**Background**

A rental firm hires out welding cells to small fabricators. A unit moves every few weeks, is set up by strangers, gets knocked, and stands in spatter and grinding dust. The firm needs a floor-mounted, six-axis, hollow-wrist arc welding robot with its 350 A torch. The torch cable must run inside the wrist, since loose cables are what hirers tear off. The maker builds special machines and has its own machine shop.

**Goals**

- Payload 6 kg, torch included, with its centre up to 100 mm beyond the tool flange.
- Reach 1,465 mm, from the first axis to the wrist centre.
- Repeatability ±0.1 mm at the wire.
- At least 200°/s on the three main axes, 350°/s on forearm roll and wrist bend, and 500°/s on torch twist.
- At least 300° of swing about the base.
- A wire feeder of up to 10 kg rides on the arm, in line with the torch cable. Its feet take four M6 screws on 80 × 60 mm.
- A hirer can change the backup battery without losing the axis positions.
- A torch that was taken apart goes back without new teaching.

**Constraints**

- 400 arms a year.
- Build cost of arm and torch, without controller, at most €8,000.
- At most €60,000 of tooling for the whole arm; two fitters build each one.
- At most 170 kg without the feeder, lifted by one crane hook.
- The cells' floor plates have eight M16 anchors at (±174, ±134) and (±134, ±174) mm, and 12 mm dowels at (±176, ±176).
- The torch cable is 26 mm thick and ends in a Euro central plug.
- The firm's other torches need a flange with a 44 mm bore, six M4 on a 56 mm circle and a 6 mm dowel.
- Sealing IP54.
- Robot safety to ISO 10218-1.

The designer's answer:

**What the reach costs at the shoulder**

Reach and payload settle most of this arm, so I start with the shoulder. I set it 145 mm in front of the first axis. The lower arm is 560 long, and the wrist centre lies 745 forward of the elbow and 150 above it. That gives 145 + 560 + √(745² + 150²) = 1,465 mm.

With the arm stretched out level, my estimated masses times their levers are 14 × 0.24 for the lower arm, 17.6 × 0.68 for the elbow, 9 × 1.09 for the forearm, 2 × 1.32 for the wrist, 6 × 1.52 for the payload and 10 × 0.51 for the feeder. The sum is 42 kg m, or about 410 N m. A size 42 cycloidal reducer is rated at 412. It holds the arm with nothing to spare; acceleration has to come out of its 1,029 N m peak.

That thin margin decides two things. A shoulder directly over the first axis would be a simpler turret, but the links would have to be 145 longer. The payload alone would then add 6 × 9.81 × 0.145 = 8.5 N m, which J2 doesn't have. Every casting beyond the shoulder is also aluminium, since iron links of the same shape would weigh 2.7 times as much. Base and turret hang on no lever, so they are iron, which is cheap and stiff.

The elbow carries about 135 N m in the same pose, against 240 rated, so a size 25 reducer does.

I look at a forked lower arm too. It would be stiffer, but needs a second bearing at each end, and its far half would stand where the J2 and J3 motors lie. A single hollow arm on one side screws straight on to both reducer outputs. At the shoulder, six M12 screws stand at radii that add up to 244 mm. With 50 kN each and a friction of 0.12 they hold 1,460 N m, above the peak.

**Motors and ratios**

The cost aim speaks for few kinds of motor. J1 and J2 share one 1.5 kW servo, and J5 and J6 share a 100 W one, with the same mounting plate and motor pulley. All six have brakes.

- **J1:** a hollow reducer of 32.54 to 1 behind a 98 to 30 gear pair makes 106 to 1. The motor's 4.8 N m become 510 before losses, for 400 rated. I estimate 55 kg m² at full stretch, so 400 N m reach 240°/s in about 0.6 s.
- **J2 and J3:** 126 to 1, so 5,000 rpm give 238°/s. 4.8 and 2.4 N m become 605 and 302 before losses, for 412 and 240 rated.
- **J4:** 50 to 1 and a 50 to 30 belt. 0.64 N m become 53, for 34 rated. With the wrist bent square, the payload asks 6 × 9.81 × 0.2 = 11.8.
- **J5:** the same 11.8 N m against 16 rated. 50 to 1 and a 26 to 16 belt make 26 N m of the motor's 0.32, before losses; 6,000 rpm give 443°/s.
- **J6:** a 4 to 1 head, a 2 to 1 belt and a 5 to 1 ring gear. 0.32 N m become 12.8 before losses; the rated 9 hold 6 kg up to 150 mm off the axis. 630°/s take 4,200 rpm, and bending J5 at full speed adds about 570.

From J1 to J5, the reducer's own bearing is the joint's only main bearing. Its tilting load must be checked on the supplier's drawing.

**A 26 mm cable through roll and twist**

The torch cable must lie loose, or it wears as J4 and J6 turn. I give it 38 mm through both joints, which it fills to (26/38)² = 47%. Through J4 the wrist motors' leads need a path as well. Lane, two walls and a 4 mm lead add up to 46 mm; a liner and its gap to the spinning input shaft bring that to about 52. So J4 gets a strain-wave unit with a 55 bore, picked for the hole and not for its torque. An acetal divider keeps leads and torch cable apart.

A motor at the flange would block the passage, so both wrist motors sit back in the forearm. Their belts run forward on one side, and the cable bows freely on the other. J5's unit carries the wrist from that one side. J6's drive goes through the J5 bore as a thin shaft, turns down through a pair of mitre gears, and ends in a pinion on a 75-tooth ring gear round the passage.

Backlash there would show at the wire. The ring gear is therefore split, and six 59 N springs at 28.5 mm radius push its halves apart with 10 N m, just above J6's rated 9. The mitre gears keep 0.03 mm of play at 12.5 mm radius. After the 5 to 1 stage that is about 0.05 mm at the wire, which stands some 100 mm off the axis.

**Castings that 400 arms can pay for**

Dies for links of this size would eat the tooling budget, and milling them from solid would eat the cost aim. Sand castings need only patterns and core boxes. They ask for 1.1° of draft, walls of 4 to 8 mm, and seats that stand proud for facing. Sheet parts are laser-cut, shafts are turned and spur gears hobbed. Only the harness's half shells and rubber inserts get moulds, and those are small.

**Leads that survive hirers**

Both supply plugs sit on a panel behind the drum. The loom lies in a loose loop inside the drum and rises through a 40 bore tube in the J1 reducer. 0.75 m runs free, so ±165° twists it by 220° a metre. Outside, the arm's harness has a loop at the shoulder and one at the elbow, with two clamps between. Glands and clamps squeeze a rubber insert round every lead.

The feeder is screwed to a steel bracket behind the J4 bore and slides 20 mm in slots on to the cable's plug, so the wire runs straight.

The main axes land on polyurethane buffers half a degree past their ranges. Every axis has a notch on both its links for an 8 mm zeroing key.

**Building and opening it**

Turret and J1 reducer go on to the base first, then the J2 drive and the lower arm. Elbow and forearm, the latter with its wrist, are built aside by the second fitter and screwed on. Wrist motors and belts follow, then the harness, and the torch last.

The battery board stands on a lid of its own in the panel. With the controller on, the drives feed the encoders while the lid comes out. But a hirer then stands within reach of a live arm. A sign on the lid therefore says to press the emergency stop first. The cabinet's contactors then cut the drives' power input, and with it the motors', and its brake relays open, so that the brakes hold the arm. The supply that feeds the encoders stays on. The side cover's six screws open both wrist belts. With the torch cable drawn out, and the wrist's leads parted at their plugs under the elbow's dome, the J4 belt comes off over the liner's end.

From flange to swan neck, every torch joint has a dowel or a pin, so the wire comes back to its place. A bought shock sensor stops the arm in a collision, and laminate sleeves keep the welding current off the bearings.

**Against the brief**

- Reach: met, 1,465 mm.
- Payload: J3 to J6 have the torque for it; the tilting loads on their bearings are still to be checked. J2 is at its rating with a full feeder at full stretch, so its heating must be tested. First the links must be weighed and its mean torque over a welding cycle worked out; above 412 N m it needs a larger reducer. This is the arm's weakest point.
- Repeatability: to be tested. The mitre gears alone give 0.05 mm, and J1's gear pair 0.16 / 73.5 / 32.54 × 1,465 = 0.10 mm at full stretch. The play of J6's planetary head comes on top, and above 10 N m the split gear opens. All play has to be added up; if it is too much, J1's gears must be cut with less.
- Speeds: met by ratio and motor speed; 230°/s at least on the main axes, 430 on roll and bend, 630 on twist.
- Swing: met, 330°.
- Feeder: its feet fit the slots; J2's limit applies. It is in line only if its socket stands 80 mm off the feet and 20 mm below their middle, which the firm must still confirm.
- Battery change and torch refit: provided for, to be tested.
- Cost and tooling: not costed; parts, hours and patterns have to be priced. Sand castings, shared motors and bought reducers serve them.
- Mass: 152 kg estimated, with torch; to be weighed.
- One hook: missed. 152 kg hang on a 230 kg eye, but only with the feeder off, the lower arm 17° back and the forearm level. Only the brakes hold that pose. Before release, a bolted brace must lock shoulder and elbow in it for every lift. Its seats on turret, lower arm and elbow and its strength have to be worked out, and it must be tried on the crane.
- Floor anchors, tool flange, and the torch cable's size and plug: met.
- Floor dowels: open. Four 12 H7 holes bind on four dowels at the least error of pitch, so one must become a slot and two clearance holes.
- IP54: missed. Joints and covers have lip seals, O-rings or gaskets. Plain grommets of 15 bore would leave 106 and 126 mm² open round their leads, so each lead has a tight hole of its own. Open drains in turret and base would let dust in, so each has a plug of sintered bronze that water seeps through. But the J4 passage stands open round its cables. It needs a soft rubber cuff round torch cable and leads. How this seals on a cable that turns, and on leads that lie only 0.1 mm apart, has to be worked out; its wear on the cable has to be tested, and the arm with dust and splashes.
- ISO 10218-1: brakes and stops are there; the assessment is still to be done. J1 can meet its buffer with ½ × 55 × 4.19² = 480 J, for which buffer, stop and lug have to be worked out.

Two more points stay open. With the wrist bent fully down I estimate a cable radius of only 76 mm, under three times its thickness, which needs a life test. Before that, the cable's maker must name its smallest radius; if that is larger, J5's range must shrink. And the controller bars the poses in which links would meet each other or the feeder: it keeps a hull round each, the feeder's set to the one that is fitted, and stops the arm before two hulls touch. These hulls are still to be set up and tried. The model still lacks the lifting brace, the cuff of the J4 passage, and the slot and clearance holes for the floor dowels.

design.py (build123d, millimetres) builds the pieces and their assembly, and ends with product, the parts list, where each made piece names the folder of its shop programs. Its other words: bodies: what moves as one, the first standing still; joins: how the copies of a body hold; joints: a tree, each at 0 in the pose drawn; couples: gears, screws, belts and cables; cables: drawn only; order: each copy with the way it comes from, and how far; show: about six seconds of the product at work; stands: false if it is held, hung or bolted down; mounted: what a wall, door or bench holds; yearly: how many are made in a year; spec: the ratings, loads, sizes and flows of such a product; drives: what moves each axis; tools: tool points with their payload; unit: two parts of one bought reducer or screw. Part 1 of 6:

FILE: design.py
"""Six-axis hollow-wrist arc welding robot, 6 kg payload, 1465 mm reach, with its swan-neck torch."""

import math
from functools import cache
from typing import NamedTuple

from build123d import *


# ---- Axes. The arm points along +x; the lower arm hangs on the -y side.
J2_X, J2_Z = 145, 378  # shoulder axis
LOWER_ARM = 560  # shoulder to elbow
J4_RISE = 150  # elbow to the forearm's axis
FOREARM = 745  # elbow to the wrist centre
FLANGE_DROP = 100  # wrist centre to the tool flange
LEAN, PITCH, BEND = 64, 1, 2

SHOULDER = Pos(J2_X, 0, J2_Z)
ARM = SHOULDER * Rot(0, -LEAN, 0)
ELBOW = ARM * Pos(0, 0, LOWER_ARM) * Rot(0, LEAN + PITCH, 0)
FORE = ELBOW * Pos(0, 0, J4_RISE)
WRIST = FORE * Pos(FOREARM, 0, 0) * Rot(0, BEND, 0)
TOOL = WRIST * Pos(0, 0, -FLANGE_DROP)

UP, DOWN, NEAR, FAR, FRONT, REAR = (0, 0, 1), (0, 0, -1), (0, -1, 0), (0, 1, 0), (1, 0, 0), (-1, 0, 0)
SIDE = Plane.XZ  # side sketches: x forward, z up, heights toward -y
DRAFT = 1.1  # degrees, on all sand-cast walls
SPARE = 3  # a cast seat runs on this far before it is faced
LEAD_IN = 0.5  # chamfer on bores and spigots
BEARING_GLUE = 0.03  # on the diameter of an outer ring's seat: room for retaining compound
SEAL_PRESS = 0.2  # on the diameter of a lip seal's rubber rim
PILOT_PLAY = 0.04  # on the diameter of a pilot, taken off the spigot
DOWEL_ROOM = 1  # a dowel's slot is so much longer than wide
PITCHES = {3: 0.5, 4: 0.7, 5: 0.8, 6: 1.0, 8: 1.25, 10: 1.5, 12: 1.75}  # ISO 261 coarse
CLEARANCE = {3: 3.4, 4: 4.5, 5: 5.5, 6: 6.6, 8: 9, 10: 11, 12: 13.5}  # ISO 273 medium
HEADS = {3: (5.5, 2.5), 4: (7, 3), 5: (8.5, 4), 6: (10, 5), 8: (13, 6), 10: (16, 8), 12: (18, 10)}  # ISO 4762: head, key
WASHERS = {6: (6.4, 12, 1.6), 10: (10.5, 20, 2), 12: (13, 24, 2.5)}  # ISO 7089, 300 HV: they keep a 12.9 screw's pull from crushing the aluminium
KEYS = {8: (2, 0.8, 1), 14: (5, 2, 2.3), 19: (6, 2.5, 2.8)}  # DIN 6885 by shaft: width, height over the shaft, depth in the hub


class Holes(NamedTuple):
    """A pattern of like holes: their mouths, the way out of the metal, and "drill", "flat", "ream" or "tap"."""
    at: list
    out: tuple
    d: float
    depth: float
    kind: str = "drill"
    through: bool = True
    fine: float = 0

    @property
    def pitch(self):
        return self.fine or PITCHES.get(self.d, 0)

    def mate(self, grip):
        """The clearance holes of a piece, grip thick, that is screwed on here."""
        return Holes([Vector(p) + Vector(self.out) * grip for p in self.at], self.out, CLEARANCE[self.d], grip)

    def moved(self, place):
        return self._replace(at=[(place * Pos(p)).position for p in self.at], out=tuple(Plane(place * Plane((0, 0, 0), z_dir=self.out).location).z_dir))

    def seats(self, grip=0):
        """Where the screws' heads bear."""
        return [Plane(Vector(p) + Vector(self.out) * grip, z_dir=self.out).location for p in self.at]

    def threads(self):
        return [{"male": False, "d": self.d, "pitch": self.pitch, "from": tuple(Vector(p)), "to": tuple(Vector(p) - Vector(self.out) * self.depth)} for p in self.at]


def tapped(at, out, size, depth, through=False, fine=0):
    return Holes(at, out, size, depth, "tap", through, fine)


def ports(at, out, depth, through=False, size=8):
    """Grease ports with a pitch of 1, for DIN 908 plugs."""
    return tapped(at, out, size, depth, through, 1)


class Notch(NamedTuple):
    """A notch for a zeroing key, in the face at place: it runs along x between two radii."""
    place: Location
    start: float
    end: float
    depth: float = 2


class DowelSlot(NamedTuple):
    """The seat of a pair's second dowel, in the face at place: as wide as the dowel, and longer along x, toward the first."""
    place: Location
    width: float
    length: float
    depth: float


def hole_and_slot(pair):
    """What goes over two dowels: a reamed hole that locates, and a slot that only keeps it from turning."""
    first, second = map(Vector, pair.at)
    return pair._replace(at=[first]), DowelSlot(Plane(second, x_dir=first - second, z_dir=pair.out).location, pair.d, pair.d + DOWEL_ROOM, pair.depth)


def polar(radius, angle):
    return radius * math.cos(math.radians(angle)), radius * math.sin(math.radians(angle))


def ring(place, pcd, count, start=0, z=0):
    """Points on a bolt circle about the z axis of place."""
    return [(place * Pos(*polar(pcd / 2, start + 360 * k / count), z)).position for k in range(count)]


def on_side(x, y, z, turn=0):
    """A place whose z axis points to -y."""
    return Pos(x, y, z) * Rot(90, 0, 0) * Rot(0, 0, turn)


def on_axis(x, y, z, turn=0):
    """A place whose z axis points forward, and its x axis to -y."""
    return Plane((x, y, z), x_dir=NEAR, z_dir=FRONT).location * Rot(0, 0, turn)


def elbow_at(j3):
    """The elbow's place on the lower arm, with J3 turned so far from the pose."""
    return Pos(0, 0, LOWER_ARM) * Rot(0, LEAN + PITCH + j3, 0)


HERE = Location()
FACE_DOWN = Rot(180, 0, 0)

# ---- Ranges, from the pose. The controller ends each axis here, and bars the zones in which links would meet each other, the feeder, the base or the floor
J1_RANGE, J2_RANGE, J3_RANGE = (-165, 165), (LEAN - 65, LEAN + 157), (-200, 28)
OVERRUN = 0.5  # degrees past either end, the three main axes land on buffers
J1_STOPS, J2_STOPS, J3_STOPS = ((low - OVERRUN, high + OVERRUN) for low, high in (J1_RANGE, J2_RANGE, J3_RANGE))
STOP_BUFFER, ARM_BUFFER, BUFFER_STUD = (25, 20), (20, 15), (6, 10)  # diameter and length
NOTCH_W = 8


# ---- Bought drives
class Servo(NamedTuple):
    """AC servo motor with a keyed shaft, an oil seal, a 24 V spring brake and a multi-turn absolute encoder."""
    frame: float
    length: float
    flange: float
    pilot: float
    pcd: float
    screw: int
    shaft: float
    reach: float
    plug: float


class Reducer(NamedTuple):
    """Closed reducer on its own main bearing; its flange seats on z = 0 and its output looks up."""
    flange: float
    flange_t: float
    body: float
    depth: float
    face: float
    output: float
    pcd: float
    count: int
    screw: int
    bore: float


SERVO_1500 = Servo(100, 180, 10, 95, 115, 8, 19, 45, 14)
SERVO_750 = Servo(80, 150, 8, 70, 90, 6, 19, 35, 16)
SERVO_200 = Servo(60, 110, 7, 50, 70, 4, 14, 30, 11)
SERVO_100 = Servo(40, 100, 5, 30, 46, 3, 8, 25, 11)
SERVO_GEARED = SERVO_100._replace(length=135, reach=28)  # the same with a 4 to 1 planetary head
MOTOR_SPIGOT = 3
SHAFT_SHOULDER = (24, 4)  # of a 19 shaft: diameter, and how far it stands out of the motor

RV_J1 = Reducer(222, 20, 193, 16, 48, 142, 208, 8, 8, 48)  # hollow cycloidal, size 50C
RV_J2 = Reducer(159, 20, 130, 22, 44, 112, 145, 16, 6, 17)  # cycloidal, size 42
RV_J3 = Reducer(133, 16, 110, 18, 44, 92, 122, 16, 5, 17)  # cycloidal, size 25
WAVE_J4 = Reducer(128, 10, 106, 28, 22, 98, 117, 12, 4, 55)  # strain wave, large-bore size 32
WAVE_J5 = Reducer(84, 7, 64, 28.5, 20, 54, 74, 12, 3, 19)  # strain wave, hollow size 17
OUTPUT_PROUD = 3  # an output stands this far out of its case
RV_MOTOR_GAP = 48  # flange seat to the motor's face
RV_J1_HUB, RV_J1_HUB_END = 72, 23
WAVE_INPUT = {WAVE_J4: (69, 62), WAVE_J5: (32, 25.5)}  # input end and its bolt circle
WAVE_INPUT_OUT = 7
O_RING, O_RING_AT, O_RING_SEAT = 2, 8, 1.5  # cord, its groove below a reducer's seat, and the depth of its recess in a face
FACE_RING, HUB_RING = 50, 22  # bores of the O-rings on the reducers' output faces
PILOT_CORD, PILOT_RECESS = 1.5, (4, 1.2)  # O-ring round a motor's pilot; its recess: over the pilot, and deep
PLUG_RING, OUTLET_RING = (8.2, 11.5, 1.5), (10.2, 13.5, 1.5)  # copper rings under the grease plugs

# ---- Belts: HTD 5M, 9 wide
BELT_PITCH, BELT_W, BELT_BACK, BELT_LAND = 5, 9, 1.17, 0.57
BELT_TOOTH = [(0.7, 1.9), (1.4, 1.05), (1.55, 0.3), (1.9, 0)]  # half a tooth with its root fillet: along the belt, below the land
GROOVE_R, GROOVE_DEPTH, GROOVE_FLANK, GROOVE_TIP = 1.6, 2.2, 6, 0.48  # ISO 13050 H5M groove: bottom radius, depth, flank angle, tip radius
PULLEY_FACE = 11


class Belt(NamedTuple):
    driven: int
    driver: int
    teeth: int

    @property
    def radii(self):
        return [n * BELT_PITCH / math.tau for n in self[:2]]

    @property
    def centres(self):
        (r1, r2), c = self.radii, self.teeth * BELT_PITCH / 2
        for _ in range(20):
            a = math.asin((r1 - r2) / c)
            c = (self.teeth * BELT_PITCH - r1 * (math.pi + 2 * a) - r2 * (math.pi - 2 * a)) / (2 * math.cos(a))
        return c

    @property
    def slant(self):
        return math.asin((self.radii[0] - self.radii[1]) / self.centres)

    @property
    def phases(self):
        """The angle of a groove on the driven and on the driving pulley."""
        top = math.pi / 2 - self.slant
        return math.degrees(top), math.degrees(top + self.centres * math.cos(self.slant) % BELT_PITCH / self.radii[1])


BELT_J4, BELT_J5, BELT_J6 = Belt(50, 30, 68), Belt(26, 16, 133), Belt(32, 16, 160)


# ---- Gears
class Gear(NamedTuple):
    module: float
    teeth: int
    shift: float = 0
    backlash: float = 0.08

    @property
    def tip(self):
        return self.module * (self.teeth / 2 + 1 + self.shift)


CENTRE_GEAR, J1_PINION = Gear(1.5, 98), Gear(1.5, 30)
RING_GEAR, J6_PINION = Gear(1, 75, -0.2, 0.06), Gear(1, 15, 0.2, 0.06)
MITRE, MITRE_FACE, MITRE_BACK, MITRE_HUB, MITRE_SCREW = Gear(1.25, 20, 0, 0.015), 5.5, 22, 18, 18.5  # a lapped pair
MITRE_SHIM = (8.05, 10, 2)  # behind each mitre gear; picked to the measured parts, so that the pair runs with 0.03 of play
J1_CENTRES = CENTRE_GEAR.module * (CENTRE_GEAR.teeth + J1_PINION.teeth) / 2
J6_CENTRES = RING_GEAR.module * (RING_GEAR.teeth + J6_PINION.teeth) / 2


class Clip(NamedTuple):
    """Rubber-lined P-clip, as it stands closed on its leads"""
    bore: float
    leg: float
    width: float
    screw: int

    @property
    def height(self):
        return self.bore / 2 + CLIP_T - 0.1


CLIP_T, CLIP_EAR = 2.3, 2
BIG_CLIP, SMALL_CLIP = Clip(28, 30, 15, 6), Clip(9.4, 13, 12, 5)

# ---- Base
FOOT, FOOT_T, FOOT_R = 404, 16, 45
DRUM_R, DRUM_TOP, BASE_WALL = 165, 195, 8
DECK_UNDER, DECK_TOP, DECK_PAD_R = 133, 149, 82
DECK_RIBS, DECK_RIB_T, DECK_RIB_DROP = 6, 8, 36
CABLE_WAY = (-45, FOOT_T + 16, 75, DECK_UNDER - 14, 16)  # from the box into the drum: y and z of two corners, and their radius
FLOOR_D, FLOOR_T, FLOOR_SINK, FLOOR_DRAIN = 336, 2, 7, 8  # the plate that the loom's loop lies over is let into the foot
FLOOR_THREADS = tapped(ring(HERE, 324, 6, 30, FLOOR_SINK), DOWN, 4, 8)
BASE_EARTH = tapped([(-112, -34, DECK_UNDER - 6)], DOWN, 4, 8)
BOX_REAR, BOX_HALF, BOX_TOP = -290, 106, 186
BOX_WINDOW = (176, 130)
BOX_STOCK, BOX_BEVEL = 5.5, 6  # on the face for the panel; what milling leaves of the cast bevel breaks its upright edges
BOX_MID = (FOOT_T + BOX_TOP) / 2
TURRET_UNDER = 197
CARRIER_Z = TURRET_UNDER - RV_J1.face
CORNERS = [(1, 1), (-1, 1), (-1, -1), (1, -1)]
ANCHORS = Holes([(a * x, b * y, FOOT_T) for a, b in CORNERS for x, y in ((174, 134), (134, 174))], UP, 18, FOOT_T)  # for M16 anchors
BASE_DOWELS = Holes([(a * 176, b * 176, FOOT_T) for a, b in CORNERS], UP, 12, FOOT_T, "ream")  # 12 H7
CARRIER_THREADS = tapped(ring(HERE, 118, 9, -10, CARRIER_Z), DOWN, 10, 22)
J1_OUTLET = ports([(0, 161, 141)], FAR, 10, size=10)  # old grease leaves J1 down through the carrier and along the deck
OUTLET_DROP, OUTLET_SEAL, OUTLET_FLAT = Holes([(0, 62, CARRIER_Z)], UP, 5, 6), 6, 130  # the hole under the carrier, its O-ring's bore, and the foot of the plug's flat
OUTLET_WAY = Holes(J1_OUTLET.at, FAR, J1_OUTLET.d - 1, 101, through=False)
J1_ZERO = Rot(0, 0, -46)
BASE_NOTCH = Notch(Pos(0, 0, DRUM_TOP) * J1_ZERO, 148, 168)
TUBE_D, TUBE_BORE, TUBE_FLANGE, TUBE_FLANGE_T, TUBE_TOP = 45, 40, 76, 4, 254
TUBE_LEAD = (41.6, 4.6)  # DIN 3760 lead-in of 20 degrees for the J1 seal: diameter at the end, and length
BUNDLE_D = 29  # sixteen leads pack to 27, and their wrap is squeezed in the P-clips
TUBE_THREADS = tapped(ring(HERE, 64, 4, 45, DECK_UNDER), DOWN, 4, 8)
PANEL, PANEL_T = (204, 168), 4
PANEL_THREADS = tapped([(BOX_REAR, y, BOX_MID + z) for y in (-94, 0, 94) for z in (-74, 74)], REAR, 5, 9)
BOX_THREADS = tapped([(x, -BOX_HALF + 2, z) for x in (-272, -180) for z in (134, 170)], NEAR, 5, 10, True)
LUG_END, LUG_HALF, LUG_Z = 194, 12, (203, 225)  # on the turret's rim
STOP_TOP = LUG_Z[1] - 1  # the turret's tub passes over it
J1_BUFFERS = [Rot(0, 0, angle) * Plane((LUG_END - STOP_BUFFER[0] / 2, side * (LUG_HALF + STOP_BUFFER[1]), STOP_TOP - STOP_BUFFER[0] / 2), z_dir=(0, -side, 0)).location for angle, side in zip(J1_STOPS, (-1, 1))]
STOP_X, STOP_FOOT, STOP_FOOT_T, STOP_PLAY = -184, (28, 90, 7), 16, 0.1  # the stop's foot is let into the base, which takes the blow off its screws
STOP_PAD, STOP_PAD_TOP, STOP_SINK = (20, 60), BOX_TOP + 2, 18
STOP_SEAT = STOP_PAD_TOP - STOP_SINK
STOP_THREADS = tapped([(STOP_X, y, STOP_SEAT) for y in (-31, 31)], UP, 12, 24, True)

# The rear panel, in its own plane (x toward -y, y up)
PANEL_AT = Plane((BOX_REAR, 0, BOX_MID), x_dir=NEAR, z_dir=REAR).location
INLET_SIZE, INLET_CUT, INLET_PITCH, INLET_X = (43, 113, 29), (35, 86), (32, 103), (-52, 2)  # bulkhead housing of a heavy connector, size 16B
INLET_HOLES = [(a * INLET_PITCH[0] / 2, b * INLET_PITCH[1] / 2) for a, b in CORNERS]
INLET_THREADS = tapped([(middle + x, y, PANEL_T) for middle in INLET_X for x, y in INLET_HOLES], UP, 4, PANEL_T, True)
BOARD, BOARD_T, BOARD_X, BOARD_LIFT = (46, 110), 1.6, 57, 10
BOARD_PLUG, CELL_AT, CELL_PEGS = (0, -42), (-9, 26), [(6, -2.75), (-6, -49.25)]  # the AA holder: its plus pin, and its pegs from there
BOARD_HOLES = [(a * 18, b * 50) for a, b in CORNERS]
BOARD_THREADS = tapped([(x, y, 0) for x, y in BOARD_HOLES], DOWN, 3, PANEL_T, True)
HATCH, BATTERY_LID = (50, 114, 2), (60, 138, 4)  # the board stands on a lid of its own, and comes out with it for a new cell
HATCH_THREADS = tapped([(BOARD_X + a * 16, b * 62, PANEL_T) for a, b in CORNERS], UP, 4, PANEL_T, True)
POST_X, CLIP_POST, POST_CLIP = sum(INLET_X) / 2, (12, 25, 110), 100  # the post between the inlets carries the loom's P-clip, so that no contact is pulled when the panel comes off
POST_THREADS = tapped([(POST_X, y, 0) for y in (-7, 7)], UP, 5, 14)
POST_CLIP_THREAD = tapped([(POST_X - CLIP_POST[0] / 2, 0, -POST_CLIP)], REAR, BIG_CLIP.screw, CLIP_POST[0], True)
EARTH_THREAD = tapped([(POST_X, 59, 0)], DOWN, 4, PANEL_T, True)

# ---- Turret
RIM_R, RIM_TOP = 167, 228
GEAR_ROOM_R, GEAR_ROOM_TOP, GEAR_Z, GEAR_W = 82, 241, 220, 16
TUB_REAR, TUB_HALF, TUB_FLOOR, TUB_TOP = -208, 76, 254, 322
SHELF_REAR = -136  # where the tub widens for the eyes and the socket
J1_SEAT = 267
J1_MOTOR = Pos(-J1_CENTRES, 0, J1_SEAT) * Rot(180, 0, 0)
J1_CASE = Pos(0, 0, TURRET_UNDER) * Rot(180, 0, 0)
PINION_POCKET, PINION_FLOOR = 54, 211
J1_SEAL = (TUBE_D, 62, 8)
GLAND_AT, GLAND_HOLE = on_side(6, -138, 270), 56
GLAND_PLATE, GLAND_PLATE_T, GLAND_PCD, GLAND_THREAD = 78, 6, 70, 50  # M50 x 1.5
SOCKET_AT, SOCKET_SIZE = on_side(-118, -122, 273), (24, 62, 16)
SOCKET_HOLE = 16
BARREL_R, BARREL_NEAR, BARREL_FAR = 90, -36, 100
NECK_ROWS = [(226, 10, 162, -88, 100, 0.8), (240, 14, 155, -68, 92, 0.85), (262, 22, 151, -44, 86, 1.0), (290, 32, 161, -34, 84, 1.2), (325, 46, 195, -33, 84, 1.4), (360, 62, 210, -33, 84, 1.4)]  # z, x0, x1, y0, y1, fullness
J2_SEAT = on_side(0, -70, 0)  # about the shoulder
J2_SPIGOT, J2_ROOM_R, J2_PAD = 160, 81, 136
J2_MOTOR = J2_SEAT * Pos(0, 0, -RV_MOTOR_GAP)
HOOD_END, HOOD_R, HOOD_WALL, HOOD_FOOT, HOOD_PCD, HOOD_TURN, FLUTE_R = 284, 88, 4, 12, 159, 14, 6.5
LID_T, LID_FRONT, LID_WINDOW_HALF = 3, 30, 60
APRON_T, APRON_SQUEEZED, APRON_LEADS = 2, 1.7, [(-33, 0, 9), (-19, 12, 6)]  # the rubber sheet under the lid, and its holes for the J1 motor's leads
EYE_SINK = 5  # the near eye is let in, clear of the lower arm on its buffer
EYES = [(-66, -116, TUB_TOP - EYE_SINK), (-112, 88, TUB_TOP)]  # these two lash the robot to its pallet
EYE_TURN = 40
J1_CASE_THREADS = tapped(ring(HERE, RV_J1.pcd, RV_J1.count, 22.5, TURRET_UNDER), DOWN, 8, 17.5)
J1_MOTOR_THREADS = tapped(ring(J1_MOTOR, SERVO_1500.pcd, 4, 45), UP, 8, 13)
J2_CASE_THREADS = tapped(ring(SHOULDER * J2_SEAT, RV_J2.pcd, RV_J2.count), NEAR, 6, 13)
J2_MOTOR_THREADS = tapped(ring(SHOULDER * J2_MOTOR, SERVO_1500.pcd, 4, 45), FAR, 8, 14)
HOOD_THREADS = tapped(ring(SHOULDER * on_side(0, BARREL_FAR, 0), HOOD_PCD, 4, HOOD_TURN), FAR, 6, 12)
LID_THREADS = tapped([(x, y, TUB_TOP) for x in (-199, -30) for y in (-67, 67)], UP, 4, 9)
DRAINS = Holes([(-178, y, J1_SEAT + 2) for y in (-46, 46)], UP, FLOOR_DRAIN, 36)  # of the motor tub
SUMP_DRAIN = Holes([(-136, -98, TUB_FLOOR - 3)], REAR, 8, 88, through=False)  # from the lowest floor of the cable room
EYE_THREADS = tapped(EYES, UP, 10, 19)
EYE_SEAT = Holes([(*EYES[0][:2], TUB_TOP)], UP, 30, EYE_SINK, "flat", False)
GLAND_THREADS = tapped(ring(HERE, GLAND_PCD, 4, 45), UP, 3, 7)
SOCKET_THREADS = tapped([(0, y, 0) for y in (-25, 25)], UP, 4, 8.5)
PAD_THREADS = tapped([(-92, SOCKET_AT.position.Y + 6, z) for z in (260, 283, 306)], NEAR, 6, 8)
GREASE_BOSS, GREASE_BOSS_R = (BARREL_R + 6, -29, -6), 14  # about the shoulder; on the reducer's side of the motor's face
J2_PORT = ports([(J2_X + GREASE_BOSS[0], GREASE_BOSS[1], J2_Z + GREASE_BOSS[2])], FRONT, 10)
FLOOR_BOSS, FLOOR_BOSS_TOP = 15, TUB_FLOOR + 3  # under the lid
J1_INLET = ports([(-30, 146, GEAR_ROOM_TOP - 2)], FAR, 10)
CLIP_BLOCK = [(-39, -42, 1), (-12, -42, 1), (-12, -27, 1), (-22, -BIG_CLIP.height, 1), (-39, -BIG_CLIP.height, 1)]  # it carries the turret's P-clip, which holds the loom in the middle of the tube
CLIP_BLOCK_T, TURRET_CLIP_Z = 20, TUBE_TOP + 15
CLIP_BLOCK_THREADS = tapped([(x, -36, FLOOR_BOSS_TOP) for x in (-31, -17)], UP, 4, 11)
J2_LUG, J2_LUG_HALF = on_side(0, -57, 0, 66) * Pos(101, 0, 0), 11  # on the lower arm's back
J2_BOSSES = [SHOULDER * Rot(0, angle - LEAN, 0) * J2_LUG * Pos(0, side * (J2_LUG_HALF + ARM_BUFFER[1]), 0) for angle, side in zip(J2_STOPS, (1, -1))]
J2_BUFFERS = [boss * Rot(side * 90, 0, 0) for boss, side in zip(J2_BOSSES, (1, -1))]
TURRET_NOTCHES = [Notch(Pos(0, 0, TURRET_UNDER) * J1_ZERO * FACE_DOWN, 152, 173), Notch(SHOULDER * on_side(0, BARREL_NEAR, 0, 12), 86, 96)]
TURRET_EARTH = tapped([(-30, 32, FLOOR_BOSS_TOP)], UP, 4, 8)

# ---- Lower arm, drawn upright: x forward, z from the shoulder to the elbow, heights toward -y
ARM_BACK, ARM_PARTING, ARM_FACE, ARM_WALL = 70, 76, 182, 7
ARM_FRONT_Z, ARM_REAR_Z = (130, 220, 320, 420, 480, 510), (140, 300, 450)
ARM_ROWS = [  # height, shoulder radius, elbow radius, front flank, rear flank
    (ARM_BACK, 88.8, 73.8, (44, 20, 9, 14, 33, 54), (-85, -93, -91)),
    (ARM_PARTING, 89, 74, (49, 25, 14, 19, 38, 57), (-89, -98, -96)),
    (115, 88, 73, (44, 20, 9, 14, 32, 54), (-88, -97, -95)),
    (152, 87, 72, (33, 6, -4, 0, 22, 52), (-86, -95, -93)),
    (179, 86, 70, (10, -18, -28, -27, 6, 48), (-82, -92, -89)),
    (ARM_FACE, 83, 67, (4, -23, -33, -32, 0, 44), (-78, -88, -85))]
ARM_CROWN = [(-100, 147), (40, 149, 150), (135, ARM_FACE + 1), (498, ARM_FACE + 1), (545, 175, 60), (650, 175)]  # along the arm, height
ARM_MOUTH = [(-150, -150), (150, -150), (150, -58), (0, 134, 40), (-60, 142, 60), (-150, 100)]
SKIRT_END, SKIRT_R = 39, (83, 68.5)  # the skirt's end is faced, for it runs past the turret's cast shoulder and grease boss
DISC_R, DISC_FACE, DISC_MOAT = 72, 140, 126
RECESS_R, RECESS_FLOOR = 58, 134
J2_OUT = -J2_SEAT.position.Y + RV_J2.face
J3_SEAT = on_side(0, -68, 0)  # about the elbow
J3_OUT = -J3_SEAT.position.Y + RV_J3.face
ARM_PILOT = 2.5
J2_OUT_THREADS = tapped([(x, y, RV_J2.face) for y in (-33, 33) for x in (-30, 0, 30)], UP, 12, 24)
J3_OUT_THREADS = tapped([(*polar(33, a + b), RV_J3.face) for a in (75, 195, 315) for b in (-20, 20)], UP, 10, 20)
J2_ON_ARM = ARM.inverse() * SHOULDER * J2_SEAT
J3_ON_ARM = ARM.inverse() * ELBOW * J3_SEAT
J2_GRIP, J3_GRIP = DISC_FACE - J2_OUT - 2, RECESS_FLOOR - J3_OUT - 1
SHOULDER_PORT = ports([(J2_ON_ARM * Pos(33, 0, RV_J2.face + J2_GRIP)).position], NEAR, J2_GRIP, True)
ELBOW_PORT = ports([(J3_ON_ARM * Pos(0, 0, RV_J3.face + J3_GRIP)).position], NEAR, J3_GRIP, True)
ARM_SEALS = [(FACE_RING, J2_ON_ARM * Pos(14, 0, RV_J2.face)), (HUB_RING, J3_ON_ARM * Pos(0, 0, RV_J3.face))]  # each rings its output's bore and its port
CORE_HOLE, CORE_HOLE_AT = 30, (-42, 200)
HARNESS_D, SLEEVE_D, SLEEVE_LENGTH, SLEEVE_COLLAR = 38, 44, 108, 48
CLAMP_W, CLAMP_T, CLAMP_EAR, CLAMP_SPAN, CLAMP_PAD = 14, 3, 6, 64, 12
CLAMP_SEAT = ARM_FACE + 6
CLAMPS = [Plane((x, -CLAMP_SEAT, z), x_dir=Vector(FRONT).rotate(Axis.Y, -a), z_dir=NEAR).location for x, z, a in ((-50, 222, 4), (-52, 436, 7))]
CLAMP_THREADS = tapped([(c * Pos(x, 0, 0)).position for c in CLAMPS for x in (-CLAMP_SPAN / 2, CLAMP_SPAN / 2)], NEAR, 5, 10)
ARM_VENTS = Holes([(p.X, -ARM_BACK, p.Z) for p in CLAMP_THREADS.at], FAR, 4.2, 14)
CLAMP_BORES = Holes(CLAMP_THREADS.at, NEAR, ARM_VENTS.d, 45)  # in line with the vents
ARM_EARTH = tapped([(-62, -ARM_FACE - 1, 336)], NEAR, 4, 13, True)  # under the harness
J3_ZERO = 19  # degrees, on the elbow
ARM_NOTCHES = [Notch(on_side(0, -SKIRT_END, 0, 50 - LEAN) * FACE_DOWN, 78, 94), Notch(elbow_at(0) * on_side(0, -ARM_BACK, 0, J3_ZERO) * FACE_DOWN, 63, 90)]

# ---- Elbow housing, about the elbow axis
J3_BARREL_R, J3_FAR, J3_POCKET_R, ELBOW_WALL = 73.5, 38, 61, 6
J3_MOTOR = J3_SEAT * Pos(0, 0, -RV_MOTOR_GAP)
GUSSET = [(0, 0), (24, -62), (100, -38, 10), (274, 86), (274, 150), (58, 150), (74, 70, 20), (20, 64)]
WEB = [(10, 10), (62, -16), (196, 100), (196, 140), (60, 140), (77, 68, 20), (22, 60)]
ELBOW_REAR, ELBOW_NOSE = 44, 280
ELBOW_ROWS = [(ELBOW_REAR, -70, 66, -68, 70, 2.2), (130, -72, 68, -70, 72, 2.2), (205, -72, 70, -71, 72, 1.8), (250, -71, 71, -71, 71, 1.0), (ELBOW_NOSE, -70, 70, -70, 70, 0.707)]  # x, y0, y1, z0, z1 about J4, fullness
DOME_SEAT, DOME_BAND, DOME_TOP, DOME_WALL, DOME_GRIP = 76, 92, 130, 5, 14
DOME_RIM = [(38, 79, 34), (218, 79, 34), (218, 225, 34), (38, 225, 34)]
DOME_LEDGE, DOME_LEDGE_T = ELBOW_REAR + 6, 3  # the dome's rear wall overhangs the housing: a ledge inside it reaches so far forward on to the seat, and carries the gasket
DOME_SCREWS = [(136, 88, -90), (206, 101, -28), (198, 212, 56), (88, 216, 90)]  # x, z, and the way that its recess opens
DOME_THREADS = tapped([(x, -DOME_SEAT, z) for x, z, _ in DOME_SCREWS], NEAR, 5, 10)
SNOUT = Plane((68, -153, 110), z_dir=(-0.55, -0.7, -0.45)).location
SNOUT_LENGTH = 70
J4_SEAT = on_axis(261, 0, J4_RISE)
J4_OUT = J4_SEAT.position.X + WAVE_J4.face
J4_BELT_X, J4_PLATE_X, J4_LUG_Z, PLATE_T = 189, 168, 44.5, 4
J4_MOTOR = on_axis(J4_PLATE_X, -BELT_J4.centres, J4_RISE)
J4_PLATE = [(31, 51, 5), (-40.5, 51, 5), (-40.5, 36, 5), (-32, 28, 5)]  # one half, about the motor: between its ears it stands back from the wrist's leads
REAR_WINDOW, REAR_PLATE, REAR_PLATE_T = (112, 108, 16), (128, 132, 34), 4
REAR_AT = Plane((ELBOW_REAR, -2, J4_RISE), x_dir=NEAR, z_dir=REAR).location
J3_CASE_THREADS = tapped(ring(J3_SEAT, RV_J3.pcd, RV_J3.count), NEAR, 5, 11)
J3_MOTOR_THREADS = tapped(ring(J3_MOTOR, SERVO_750.pcd, 4, 45), FAR, 6, 14)
J4_CASE_THREADS = tapped(ring(J4_SEAT, WAVE_J4.pcd, WAVE_J4.count), FRONT, 4, 11.5)
J4_PLATE_THREADS = tapped([(J4_PLATE_X + PLATE_T, y, J4_RISE + z) for y in (-50, -36) for z in (-J4_LUG_Z, J4_LUG_Z)], REAR, 4, 9.5)
REAR_THREADS = tapped([(x, y, 0) for x in (-22, 22) for y in (-59.5, 59.5)], UP, 4, 7.5)
TORCH_INLET, TORCH_INLET_HOLE = (64, 24), 36  # Euro central plug, which goes straight into the wire feeder's socket: its flange, and how far its face stands out
ELBOW_EARTH = tapped([(-20, -46, 0)], DOWN, 4, REAR_PLATE_T, True)
TORCH_INLET_THREADS = tapped(ring(Pos(-2, 0, 0), 54, 3, 90, REAR_PLATE_T), UP, 4, REAR_PLATE_T, True)
LEAD_HOLE = Holes([(196, J3_FAR, 66)], FAR, 20, ELBOW_WALL + 1)  # the elbow motor's leads leave here
J3_PORT = ports([(2.5 - J3_BARREL_R, -35, 0)], REAR, 10)
LINER_D, LINER_BORE, LINER_REAR, LINER_SEAT, LINER_COLLAR = 52, 49, 178, 22, (66, 2)
TORCH_LANE, LANE_MOUTH = 3, 1.5  # the torch cable lies loose in a lane as wide as the wrist's passage: how far this is off the J4 axis, and the radius on its mouths
DIVIDER_FLAT, DIVIDER_TURN = 18, 45  # the wrist's leads run along a flat beside the lane, which is turned down toward their clip on the forearm
LEAD_POST, LEAD_POST_THREAD = 20, tapped([(22, -29, 0)], DOWN, SMALL_CLIP.screw, REAR_PLATE_T, True)  # for the P-clip of the wrist's leads
# The wire feeder stands behind the J4 bore, on a bracket that is screwed to two rails on the far side
FEEDER_RAILS, FEEDER_RAIL, FEEDER_SEAT, FEEDER_Z, FEEDER_PITCH = (70, 130), (20, 80), 80, J4_RISE + 20, (80, 60)  # the feeder's own feet have 4 x M6 on 80 x 60
FEEDER_THREADS = tapped([(x, FEEDER_SEAT, FEEDER_Z + side * FEEDER_PITCH[1] / 2) for x in FEEDER_RAILS for side in (-1, 1)], FAR, 6, 12)
FEEDER_X, FEEDER_TRAVEL, FEEDER_BRACKET_T = -80, 20, 6  # the middle of those feet; slots let the feeder slide forward on to the plug
LIFT_THREAD = tapped([(70, -13, J4_RISE + 70)], UP, 10, 19)  # with the lower arm 17 degrees back and the forearm level, its eye stands plumb over the robot's centre of gravity
LIFT_BOSS, LIFT_FACE = 28, (34, 7)  # the boss inside, and the spot face over it
J3_LUG_HALF = 13  # the lug on the lower arm carries a buffer on each side: one lands on the rear plate's rim, one on a boss
J3_LUG = elbow_at(J3_STOPS[0]) * on_side(ELBOW_REAR - REAR_PLATE_T - ARM_BUFFER[1] - J3_LUG_HALF, -57, 108, 90)
J3_BUFFERS = [J3_LUG * Pos(0, side * J3_LUG_HALF, 0) * Rot(-side * 90, 0, 0) for side in (-1, 1)]
J3_BOSS = elbow_at(J3_STOPS[1]).inverse() * J3_LUG * Pos(0, J3_LUG_HALF + ARM_BUFFER[1], 0)
ELBOW_NOTCHES = [Notch(J3_SEAT * Rot(0, 0, J3_ZERO), 71.5, 79), Notch(on_axis(ELBOW_NOSE, 0, J4_RISE, 180), 60, 76)]

# ---- Forearm, about the J4 axis
BEAM_SLOPE, BEAM_HALF = 13.4, 49
BEAM = on_side(FOREARM, 0, 0, 180 - BEAM_SLOPE)  # x runs from the wrist back along the beam, y to its underside


def on_beam(back, below):
    p = (BEAM * Pos(back, below, 0)).position
    return p.X, p.Z


FORE_RIM = [(317, -27, 10), (367, -38, 40), (410, -31, 22), (*on_beam(324, BEAM_HALF), 26), (*on_beam(-BEAM_HALF, BEAM_HALF), 48), (*on_beam(-BEAM_HALF, -BEAM_HALF), 48), (*on_beam(290, -BEAM_HALF), 80), (334, 123, 10)]
FORE_SEAM, FORE_INNER, BLOCK_INNER, BULGE_END, FORE_WALL = 123, 69, 24, -34, 5
BLOCK = [(280, -70), (430, -70), (430, 140), (280, 140)]
BULGE_FRONT = 508
BULGE = [(280, 22), (BULGE_FRONT, 22, 12), (BULGE_FRONT, 150), (280, 150)]
ROOT_R, ROOT_FRONT, ROOT_FRONT_R = 68, 353, 60
ROOT_CHAMBER = (311, 345, 30)  # from, to and radius
J4_OUT_THREADS = tapped(ring(HERE, 86, 12, 15, WAVE_J4.face), UP, 6, 13)
ROOT_THREADS = J4_OUT_THREADS._replace(at=[p for p in J4_OUT_THREADS.at if p.X > -40])  # ten, alike above and below; a dowel stands between the two that lie behind the block
ROOT_DOWEL = Holes([(-43, 0, WAVE_J4.face)], UP, 6, 7.5, "ream", False)  # 6 H7
ROOT_RELIEFS = [[(23.5, 0), (60, 0), (60, 38.2), (23.5, 37.5, 6.5)], [(-37.5, -60), (0, -60), (0, -22.8), (-37.5, -23.5, 6.5)]]  # y, z: for a screw under the bulge and one under the block
BULGE_STEP, BULGE_STEP_END = (420, 18, BULGE_FRONT, 46, 4), 15  # under the way for a driver
J4_ON_FORE = on_axis(J4_SEAT.position.X, 0, 0, 180)
WAVE_PILOT = 2
J5_SEAT = Pos(FOREARM, -86, 0) * Rot(-90, 0, 0)
J5_BOSS = 108
J5_BELT_Y, J6_BELT_Y = 123, 136
J5_MOTOR, J6_MOTOR = BEAM * Pos(BELT_J5.centres, 0, 104), BEAM * Pos(BELT_J6.centres, 0, 114)
WRIST_PLATE = [(-23, -32, 3), (-4, -32, 3), (23, -22, 3), (23, 37, 3), (-23, 37, 3)]
WRIST_PLATE_SLOTS, SLOT_TRAVEL = [(-13, -26.5), (-13, 31), (13, 31)], 4
LEDGE_PADS = [(-20, -31.5, -5, -22.5), (-19, 26, 23, 38)]  # machined under a motor plate
J5_CASE_THREADS = tapped(ring(J5_SEAT, WAVE_J5.pcd, WAVE_J5.count), FAR, 3, 10)
WRIST_PLATE_THREADS = tapped([(m * Pos(x, y, 0)).position for m in (J5_MOTOR, J6_MOTOR) for x, y in WRIST_PLATE_SLOTS], NEAR, 4, 9.5)
COVER_SCREWS = [(342, 114, 132), *((*on_beam(back, -side * 41), side * 90 - BEAM_SLOPE) for back, side in ((236, 1), (32, 1), (44, -1), (252, -1))), (326, -20, 212)]  # x, z, and the way that its scallop opens
COVER_THREADS = tapped([(x, -FORE_SEAM, z) for x, z, _ in COVER_SCREWS], NEAR, 4, 9)
WRIST_LEAD_HOLE = Holes([(393, -BLOCK_INNER, 1)], FAR, 20, FORE_WALL + 1)
FORE_CLIP_THREAD = tapped([(369, -BLOCK_INNER, -3)], FAR, SMALL_CLIP.screw, FORE_WALL + 1, True)  # the clip hangs below it, out of the torch cable's way
BLOCK_THREAD = tapped([(366, -104, -37)], DOWN, 5, 9, True)
J5_ZERO = 60  # degrees
FORE_NOTCHES = [Notch(on_axis(J4_OUT - WAVE_PILOT, 0, 0, 180) * FACE_DOWN, 60, 74), Notch(on_side(FOREARM, -FORE_INNER, 0, J5_ZERO) * FACE_DOWN, 38, 58)]
ACCESS_D = 13  # driver holes for the three root screws in the bulge
COVER_FACE, COVER_STEP, COVER_WALL, COVER_GRIP, SCALLOP_R = 148, 140, 4, 9, 7
COVER_CREASE = [(290, 62), (430, 24), (430, -70), (290, -70)]
COVER_RIB, COVER_BLEND = (2, 254, 13, 3), 4  # from and to along the beam, width, height; the radius at its foot
COVER_LIP = (1.2, 5)  # along the seam: how far it stands out, and its height

# ---- Wrist, about its centre; the flange looks down
WRIST_NEAR, WRIST_FAR, WRIST_HALF = -67.5, -26, 45
WRIST_FACE = J5_SEAT.position.Y + WAVE_J5.face
WRIST_ROOM_R, WRIST_ROOM_FLOOR, WRIST_CAP, WRIST_CAP_T = 24.5, -61, 68, 2
WRIST_SKIRT = (-60, -65)  # the box runs down beside the ring, and ends in a bevel
RING_R, RING_TOP, RING_SEAM, RING_END, PINION_BOSS_R = 58, -50, -78, -89, 21
SEAL_BOSS, SEAL_BOSS_TOP = 88, RING_TOP + 4  # on the ring, over the gear room
J6_BEARING, J6_BEARING_TOP = (60, 90, 13), -68  # crossed roller
J6_SEAL, TOP_SEAL = (70, 80, 4), (45, 52, 4)  # below and above the gear room
CROSS_SEAL = (12, 19, 3)  # in the J5 input shaft, between the mitre gears' grease and the belts
FLANGE_LEAD, NECK_LEAD, CROSS_LEAD = (66, 4.3), (42.8, 3), (10.2, 2.5)  # lead-ins of 20 to 25 degrees for these three seals: diameter at the end, and length
WRIST_RING, WRIST_GROOVE = (48, 1.5), (47, 51, 1.15)  # O-ring on the J5 output, outside its screws, and its groove: both diameters and the depth
J6_ROOM, J6_ROOM_TOP = 82, J6_BEARING_TOP + 14
RING_SPIGOT, TOOTH_LEAD = 4, 0.8  # the ring gear's pilot in the bearing, and the chamfer on the tooth ends that meet as it goes in
# The ring gear has two halves. Springs turn the loose one against the fixed one with 10 N m, more than J6's rated torque, so that they hold both flanks of the pinion's teeth
SCISSOR_Z, SCISSOR_T, RING_BORE = J6_BEARING_TOP + 7, 4, 41.4
SPRING_COUNT, SCISSOR_R = 6, 28.5
SCISSOR_COUNT, SCISSOR_PCD = 3, 64  # of the shoulder screws, and of the pin holes between them
GEAR_SPRING = {"wire": 1, "outer": 5, "active_coils": 7, "free_length": 14.6, "fitted_length": 12}  # 59 N
TAKE_UP = math.degrees((RING_GEAR.backlash + J6_PINION.backlash) / (RING_GEAR.module * RING_GEAR.teeth))  # each half stands so far off the middle of the mesh
FLANGE_D, FLANGE_BORE, FLANGE_T = 76, 44, 10
BEARING_6800, BEARING_688, BEARING_FLANGE = (10, 19, 5), (8, 16, 5), (18, 1.1)
PINION_BEARINGS = (-MITRE_BACK - MITRE_SHIM[2] - BEARING_688[2], J6_ROOM_TOP + 1)  # their lower faces
PINION_LEDGE = (13, -MITRE_BACK - MITRE_SHIM[2] - BEARING_FLANGE[1], 55.5)  # the upper one's flange lies on it and takes the mitre gear's thrust: half width, floor, end
CUP_FLANGE, CUP_LIP, CUP_EYE = 1.5, 3.5, 13.5  # the cup that is screwed in under the J5 pulley locates the cross shaft both ways, and backs its seal
CROSS_BEARINGS = (70, WAVE_J5.depth + WAVE_INPUT_OUT + CUP_FLANGE - J5_SEAT.position.Y - BEARING_688[2])  # their inner faces, toward -y
J5_OUT_THREADS = tapped(ring(HERE, 40, 8, 22.5, WAVE_J5.face), UP, 3, 6)
J5_ON_WRIST = Pos(0, J5_SEAT.position.Y, 0) * Rot(-90, 0, 0)
CAP_THREADS = tapped(ring(on_side(0, WRIST_FAR, 0), 59, 4, 45), FAR, 3, 7)
RING_THREADS = tapped(ring(HERE, 103, 8, 22.5, RING_SEAM), DOWN, 4, 10.5)
J6_GEAR_THREADS = tapped(ring(HERE, 52, 6, 30, J6_BEARING_TOP - RING_SPIGOT - 0.2), UP, 3, 7)
TOOL_THREADS = tapped(ring(HERE, 56, 6, 0, -FLANGE_DROP), DOWN, 4, 8)  # hollow-wrist flange: 6 x M4 on 56, bore 44
TOOL_DOWEL = Holes([(0, 28, -FLANGE_DROP)], DOWN, 6, 8, "ream", False)  # 6 H7
WRIST_PORTS = [ports([(0, -J6_CENTRES, WRIST_HALF - 1.5)], UP, 20, True), ports([(0, SCISSOR_PCD / 2 + 1, SEAL_BOSS_TOP - 1.5)], UP, SEAL_BOSS_TOP - 1.5 - J6_ROOM_TOP, True)]  # in over the mitre gears, out over the scissor gear's pin hole
WRIST_GREASE_WAY = Holes([(-14, -34, J6_ROOM_TOP)], DOWN, 5, 38)  # between the two rooms

WRIST_NOTCH = Notch(on_side(0, WRIST_NEAR, 0, J5_ZERO), 38, 52)
RING_NOTCH, FLANGE_NOTCH = Notch(Pos(0, 0, RING_END) * Rot(0, 0, 90) * FACE_DOWN, 47, 64), Notch(Pos(0, 0, -FLANGE_DROP) * Rot(0, 0, 90) * FACE_DOWN, 38, 44, FLANGE_T)

# ---- Torch, from the flange's face down
ADAPTER_T, BRACKET_T = 17, 11
TORCH_CABLE_D, TORCH_PASSAGE = 26, 38
LEG_X, LEG_HALF, LEG_END, LEG_TOE = (-50, -36), 11, -100, -28
BRACKET_THREADS = tapped([(*polar(30, a), -ADAPTER_T) for a in (30, 140, 220, 330)], DOWN, 5, 10)
# From the flange to the neck, every joint of the torch is pinned against turning, so that the wire's end is found again
BRACKET_DOWELS = Holes([(*polar(32, a), -ADAPTER_T) for a in (160, 270)], DOWN, 4, 6.5, "ream", False)  # 4 H7
HOLDER_Z, HOLDER_BORE = (-76, LEG_END), 34
HOLDER = [(30, -10), (30, 10), (14, 23), (-14, 23), (LEG_TOE, LEG_HALF), (LEG_TOE, -LEG_HALF), (-14, -23), (14, -23)]
HOLDER_THREADS = tapped([(LEG_TOE, y, -83) for y in (-5.5, 5.5)], REAR, 4, 8)
HOLDER_DOWELS = Holes([(LEG_TOE, y, -94) for y in (-5.5, 5.5)], REAR, 4, 6.5, "ream", False)  # 4 H7
TOE_HOLE = Holes([(LEG_TOE - 5, -LEG_HALF, -88.5)], NEAR, 3, 2 * LEG_HALF)
SLIT = 1.5
STEM_TOP, STEM_STEP, STEM_SEAT, STEM_END = -31, -59, -107, -110
STEM_NECK, STEM_D, STEM_COLLAR, STEM_SOCKET, WIRE_WAY = 26, 30, 34.6, (16, 50), 6
STEM_JAWS = (STEM_STEP - 11, STEM_STEP)  # slit free above and below, and parted at the rear: a screw draws them shut on the torch cable's plug
PLUG_SEAL, PLUG_GROOVE = (13, 1.5), (13.6, -78, -76)  # the plug's O-ring, below the slits, and its groove: root, from and to
NUT_D, NUT_TOP, NUT_THREAD = 42, -104, (36, 1)  # the union nut draws the sensor's contact face against the stem's
STEM_PIN = Holes([(0, STEM_D / 2, sum(HOLDER_Z) / 2)], FAR, 5, 6, "ream", False)  # 5 H7, for an insulating pin through the holder and the bush
SENSOR_AF, SENSOR_Z, SENSOR_END = 46, (-117, -145), -174
SPIGOT_D, SPIGOT, SPIGOT_SEAT = 14, 10, 12  # at both ends of the sensor, with an O-ring under each
STEM_DOWEL, CLAMP_DOWEL = Holes([(8, 8, STEM_END)], DOWN, 3, 4.5, "ream", False), Holes([(8, 8, SENSOR_END)], UP, 3, 4.5, "ream", False)  # 3 H7
NECK_CLAMP = (-24, 14, 14, -197)  # rear, front, half width, underside
NECK_D, NECK_WALL, NECK_TOP, NECK_STRAIGHT, NECK_R, NECK_ANGLE, NECK_TAIL = 16, 4, -186, 32, 48, 43, 58
NECK_SLEEVE, NECK_CUFF = 19, (20.5, 7)
NECK_PIN, NECK_SLOT = Holes([(0, NECK_CLAMP[2], -192.5)], FAR, 3, 7, "ream"), (8, 1.5)  # a pin in the clamp, and the neck's slot for it: length and depth
NOZZLE_AT = Pos(-NECK_R, 0, NECK_TOP - NECK_STRAIGHT) * Rot(0, NECK_ANGLE, 0) * Pos(NECK_R, 0, -NECK_TAIL)  # the neck's end


# ======== Drawing aids

def outline(corners, inset=0.0):
    """A closed wire through corners (x, y, radius), listed anticlockwise and moved inward by inset."""
    points, spans = [Vector(*c[:2]) for c in corners], []
    for k, corner in enumerate(corners):
        a, b = (points[k] - points[k - 1]).normalized(), (points[(k + 1) % len(points)] - points[k]).normalized()
        turn = math.atan2(a.cross(b).Z, a.dot(b))
        inward = Vector(-a.Y - b.Y, a.X + b.X).normalized()
        p = points[k] + inward * (inset / math.cos(turn / 2))
        radius = max(corner[2] - math.copysign(1, turn) * inset, 1) if len(corner) > 2 and corner[2] else 0
        run, sag = radius * math.tan(abs(turn) / 2), radius / math.cos(turn / 2) - radius
        spans.append((p - a * run, p + inward * math.copysign(sag, turn), p + b * run) if radius else (p,))
    edges = []
    for span, following in zip(spans, spans[1:] + spans[:1]):
        edges += [Edge.make_three_point_arc(*span)] if len(span) > 1 else []
        edges.append(Edge.make_line(span[-1], following[0]))
    return Wire(edges)


def box_corners(x0, y0, x1, y1, radius=0):
    return [(x0, y0, radius), (x1, y0, radius), (x1, y1, radius), (x0, y1, radius)]


def centred(width, height, radius=0):
    return box_corners(-width / 2, -height / 2, width / 2, height / 2, radius)


def octagon(across, cut):
    h = across / 2
    return [(h, cut - h), (h, h - cut), (h - cut, h), (cut - h, h), (-h, h - cut), (-h, cut - h), (cut - h, -h), (h - cut, -h)]


def stator(s):
    """A motor's body is an octagon: across its flats, and how much is cut off each corner for a screw."""
    across = s.frame - 2
    return across, across - math.sqrt(2) * (s.pcd / 2 - HEADS[s.screw][0] / 2 - 0.6)


def anticlockwise(corners):
    area = sum(a[0] * b[1] - b[0] * a[1] for a, b in zip(corners, corners[1:] + corners[:1]))
    return corners if area > 0 else corners[::-1]


def sketch(corners, plane=Plane.XY, height=0.0, inset=0.0):
    return plane.offset(height) * Face(outline(anticlockwise(corners), inset))


def prism(corners, plane, z0, z1, inset=0.0):
    return Solid.extrude(sketch(corners, plane, z0, inset), plane.z_dir * (z1 - z0))


def slope(run):
    return abs(run) * math.tan(math.radians(DRAFT))


def stacked(levels, plane, edges=(0, 0)):
    """A solid through levels (corners, height, inset), with its first and last edge rounded."""
    solid = Solid.make_loft([sketch(c, plane, z, inset).outer_wire() for c, z, inset in levels], ruled=True)
    for (_, z, _), radius in zip((levels[0], levels[-1]), edges):
        if radius:
            solid = solid.fillet(radius, [e for e in solid.edges() if all(abs(plane.to_local_coords(e @ t).Z - z) < 1e-4 for t in (0, 0.5, 1))])
    return solid


def drafted(corners, plane, z0, z1, edge=0, inset=0.0):
    """A cast block that narrows from z0 to z1."""
    return stacked([(corners, z0, inset), (corners, z1, inset + slope(z1 - z0))], plane, (0, edge))


def notch(place, radius, z0, z1, edge=0):
    """A cast recess round a screw at place, open along its x axis, that widens from z0 to z1."""
    plan = [(-radius, -radius, radius - 0.3), (40, -radius), (40, radius), (-radius, radius, radius - 0.3)]
    return stacked([(plan, z0, 0), (plan, z1, -slope(z1 - z0))], Plane(place), (edge, 0))


def parted(corners, y0, y1, edges=(0, 0), inset=0.0):
    """A cast block from y0 to y1 that narrows both ways from the parting at y = 0."""
    return stacked([(corners, -y0, inset + slope(y0)), (corners, 0, inset), (corners, -y1, inset + slope(y1))], SIDE, edges)


def turned(profile, place=HERE):
    """A solid of revolution from a profile of (radius, height, corner radius) about the z axis of place."""
    return Solid.revolve(sketch(profile, Plane.XZ), 360, Axis.Z).moved(place)


def rod(d, z0, z1, place=HERE, end=None):
    return turned([(0, z0), (d / 2, z0), ((end or d) / 2, z1), (0, z1)], place)


def tube(bore, d, z0, z1):
    return [(bore / 2, z0), (d / 2, z0), (d / 2, z1), (bore / 2, z1)]


def broken(profile, size=LEAD_IN):
    """A turned profile with a chamfer on each square outside corner."""
    profile, out = anticlockwise(profile), []
    for k, corner in enumerate(profile):
        p = Vector(*corner[:2])
        a, b = p - Vector(*profile[k - 1][:2]), Vector(*profile[(k + 1) % len(profile)][:2]) - p
        cut = min(size, 0.4 * a.length, 0.4 * b.length)
        square = len(corner) == 2 and p.X > 0 and a.normalized().cross(b.normalized()).Z > 0.95
        out += [tuple(p - a.normalized() * cut)[:2], tuple(p + b.normalized() * cut)[:2]] if square else [corner]
    return out


def bored(d, depth, place, lead=LEAD_IN):
    """A machined seat that goes depth into the face at place, with its lead-in."""
    return turned([(0, -depth), (d / 2, -depth), (d / 2, -lead), (d / 2 + lead, 0), (0, 0)], place)


def ring_recess(bore, place):
    """The recess for an O-ring in the face at place, along its z axis."""
    return rod(bore + 2 * O_RING, 0, O_RING_SEAT, place)


def motor_seat(servo, place, depth):
    """A motor's pilot bore with the recess for its O-ring, along the z axis of place."""
    wider, deep = PILOT_RECESS
    return [rod(servo.pilot + wider, 0, deep, place), bored(servo.pilot, depth - deep, place * Pos(0, 0, deep) * Rot(180, 0, 0), 0.3)]


def drill_depth(holes):
    """How deep the full diameter of the drill goes."""
    extra = {"tap": 2.5 * holes.pitch, "ream": 1}.get(holes.kind, 0)
    return holes.depth + (1 if holes.through else extra)


def drilled(*patterns):
    """The metal that patterns of holes take away; threads stand at their major diameter."""
    cutters = []
    for h in patterns:
        r, deep = h.d / 2, drill_depth(h)
        core = r - {"tap": h.pitch / 2, "ream": 0.1}.get(h.kind, 0)
        if h.through or h.kind == "flat":
            floor = [(r, -h.depth - 0.01 * h.through), (0, -h.depth - 0.01 * h.through)]
        else:
            floor = [(r, -h.depth), (core, -h.depth)] * (core < r) + [(core, -deep), (0, -deep - core * math.tan(math.radians(20)))]
        cutter = turned([(0, 0), (r, 0), *floor])
        cutters += [cutter.moved(seat) for seat in h.seats()]
    return cutters


def spot_faces(holes, d, depth):
    """Flat-bottomed counterbores over a pattern."""
    return Holes([Vector(p) + Vector(holes.out) * depth for p in holes.at], holes.out, d, depth, "flat", False)


def oval(plane, x0, x1, y0, y1, fullness):
    """A smooth section between these limits, widest on the plane's x axis; 0.707 is an ellipse, 2 nearly square."""
    xm, lean = (x0 + x1) / 2, slope(y1 - y0) * (fullness > 0.71) / 2
    quarters = [((x1, 0), (x1 - lean, y1), (xm, y1)), ((xm, y1), (x0 + lean, y1), (x0, 0)), ((x0, 0), (x0 + lean, y0), (xm, y0)), ((xm, y0), (x1 - lean, y0), (x1, 0))]
    arcs = [Edge.make_bezier(*q, weights=[1, fullness, 1]) for q in quarters]
    return plane * Wire([Edge.make_spline(a.positions([k / 8 for k in range(9)]), [a % 0, a % 1], scale=False) for a in arcs])


def blended(radius, *bodies):
    """These bodies as one, with a fillet in every hollow corner between them."""
    solid, sides = bodies[0].fuse(*bodies[1:]).solid(), {}
    for face in solid.faces():
        for edge in face.edges():
            sides.setdefault(edge, []).append(face.normal_at(edge @ 0.5))
    creases = {edge: n[0] - n[1] for edge, n in sides.items() if len(n) == 2 and n[0].dot(n[1]) < 0.97}
    return solid.fillet(radius, [edge for edge, across in creases.items() if solid.is_inside(edge @ 0.5 + across.normalized() * 0.3)])
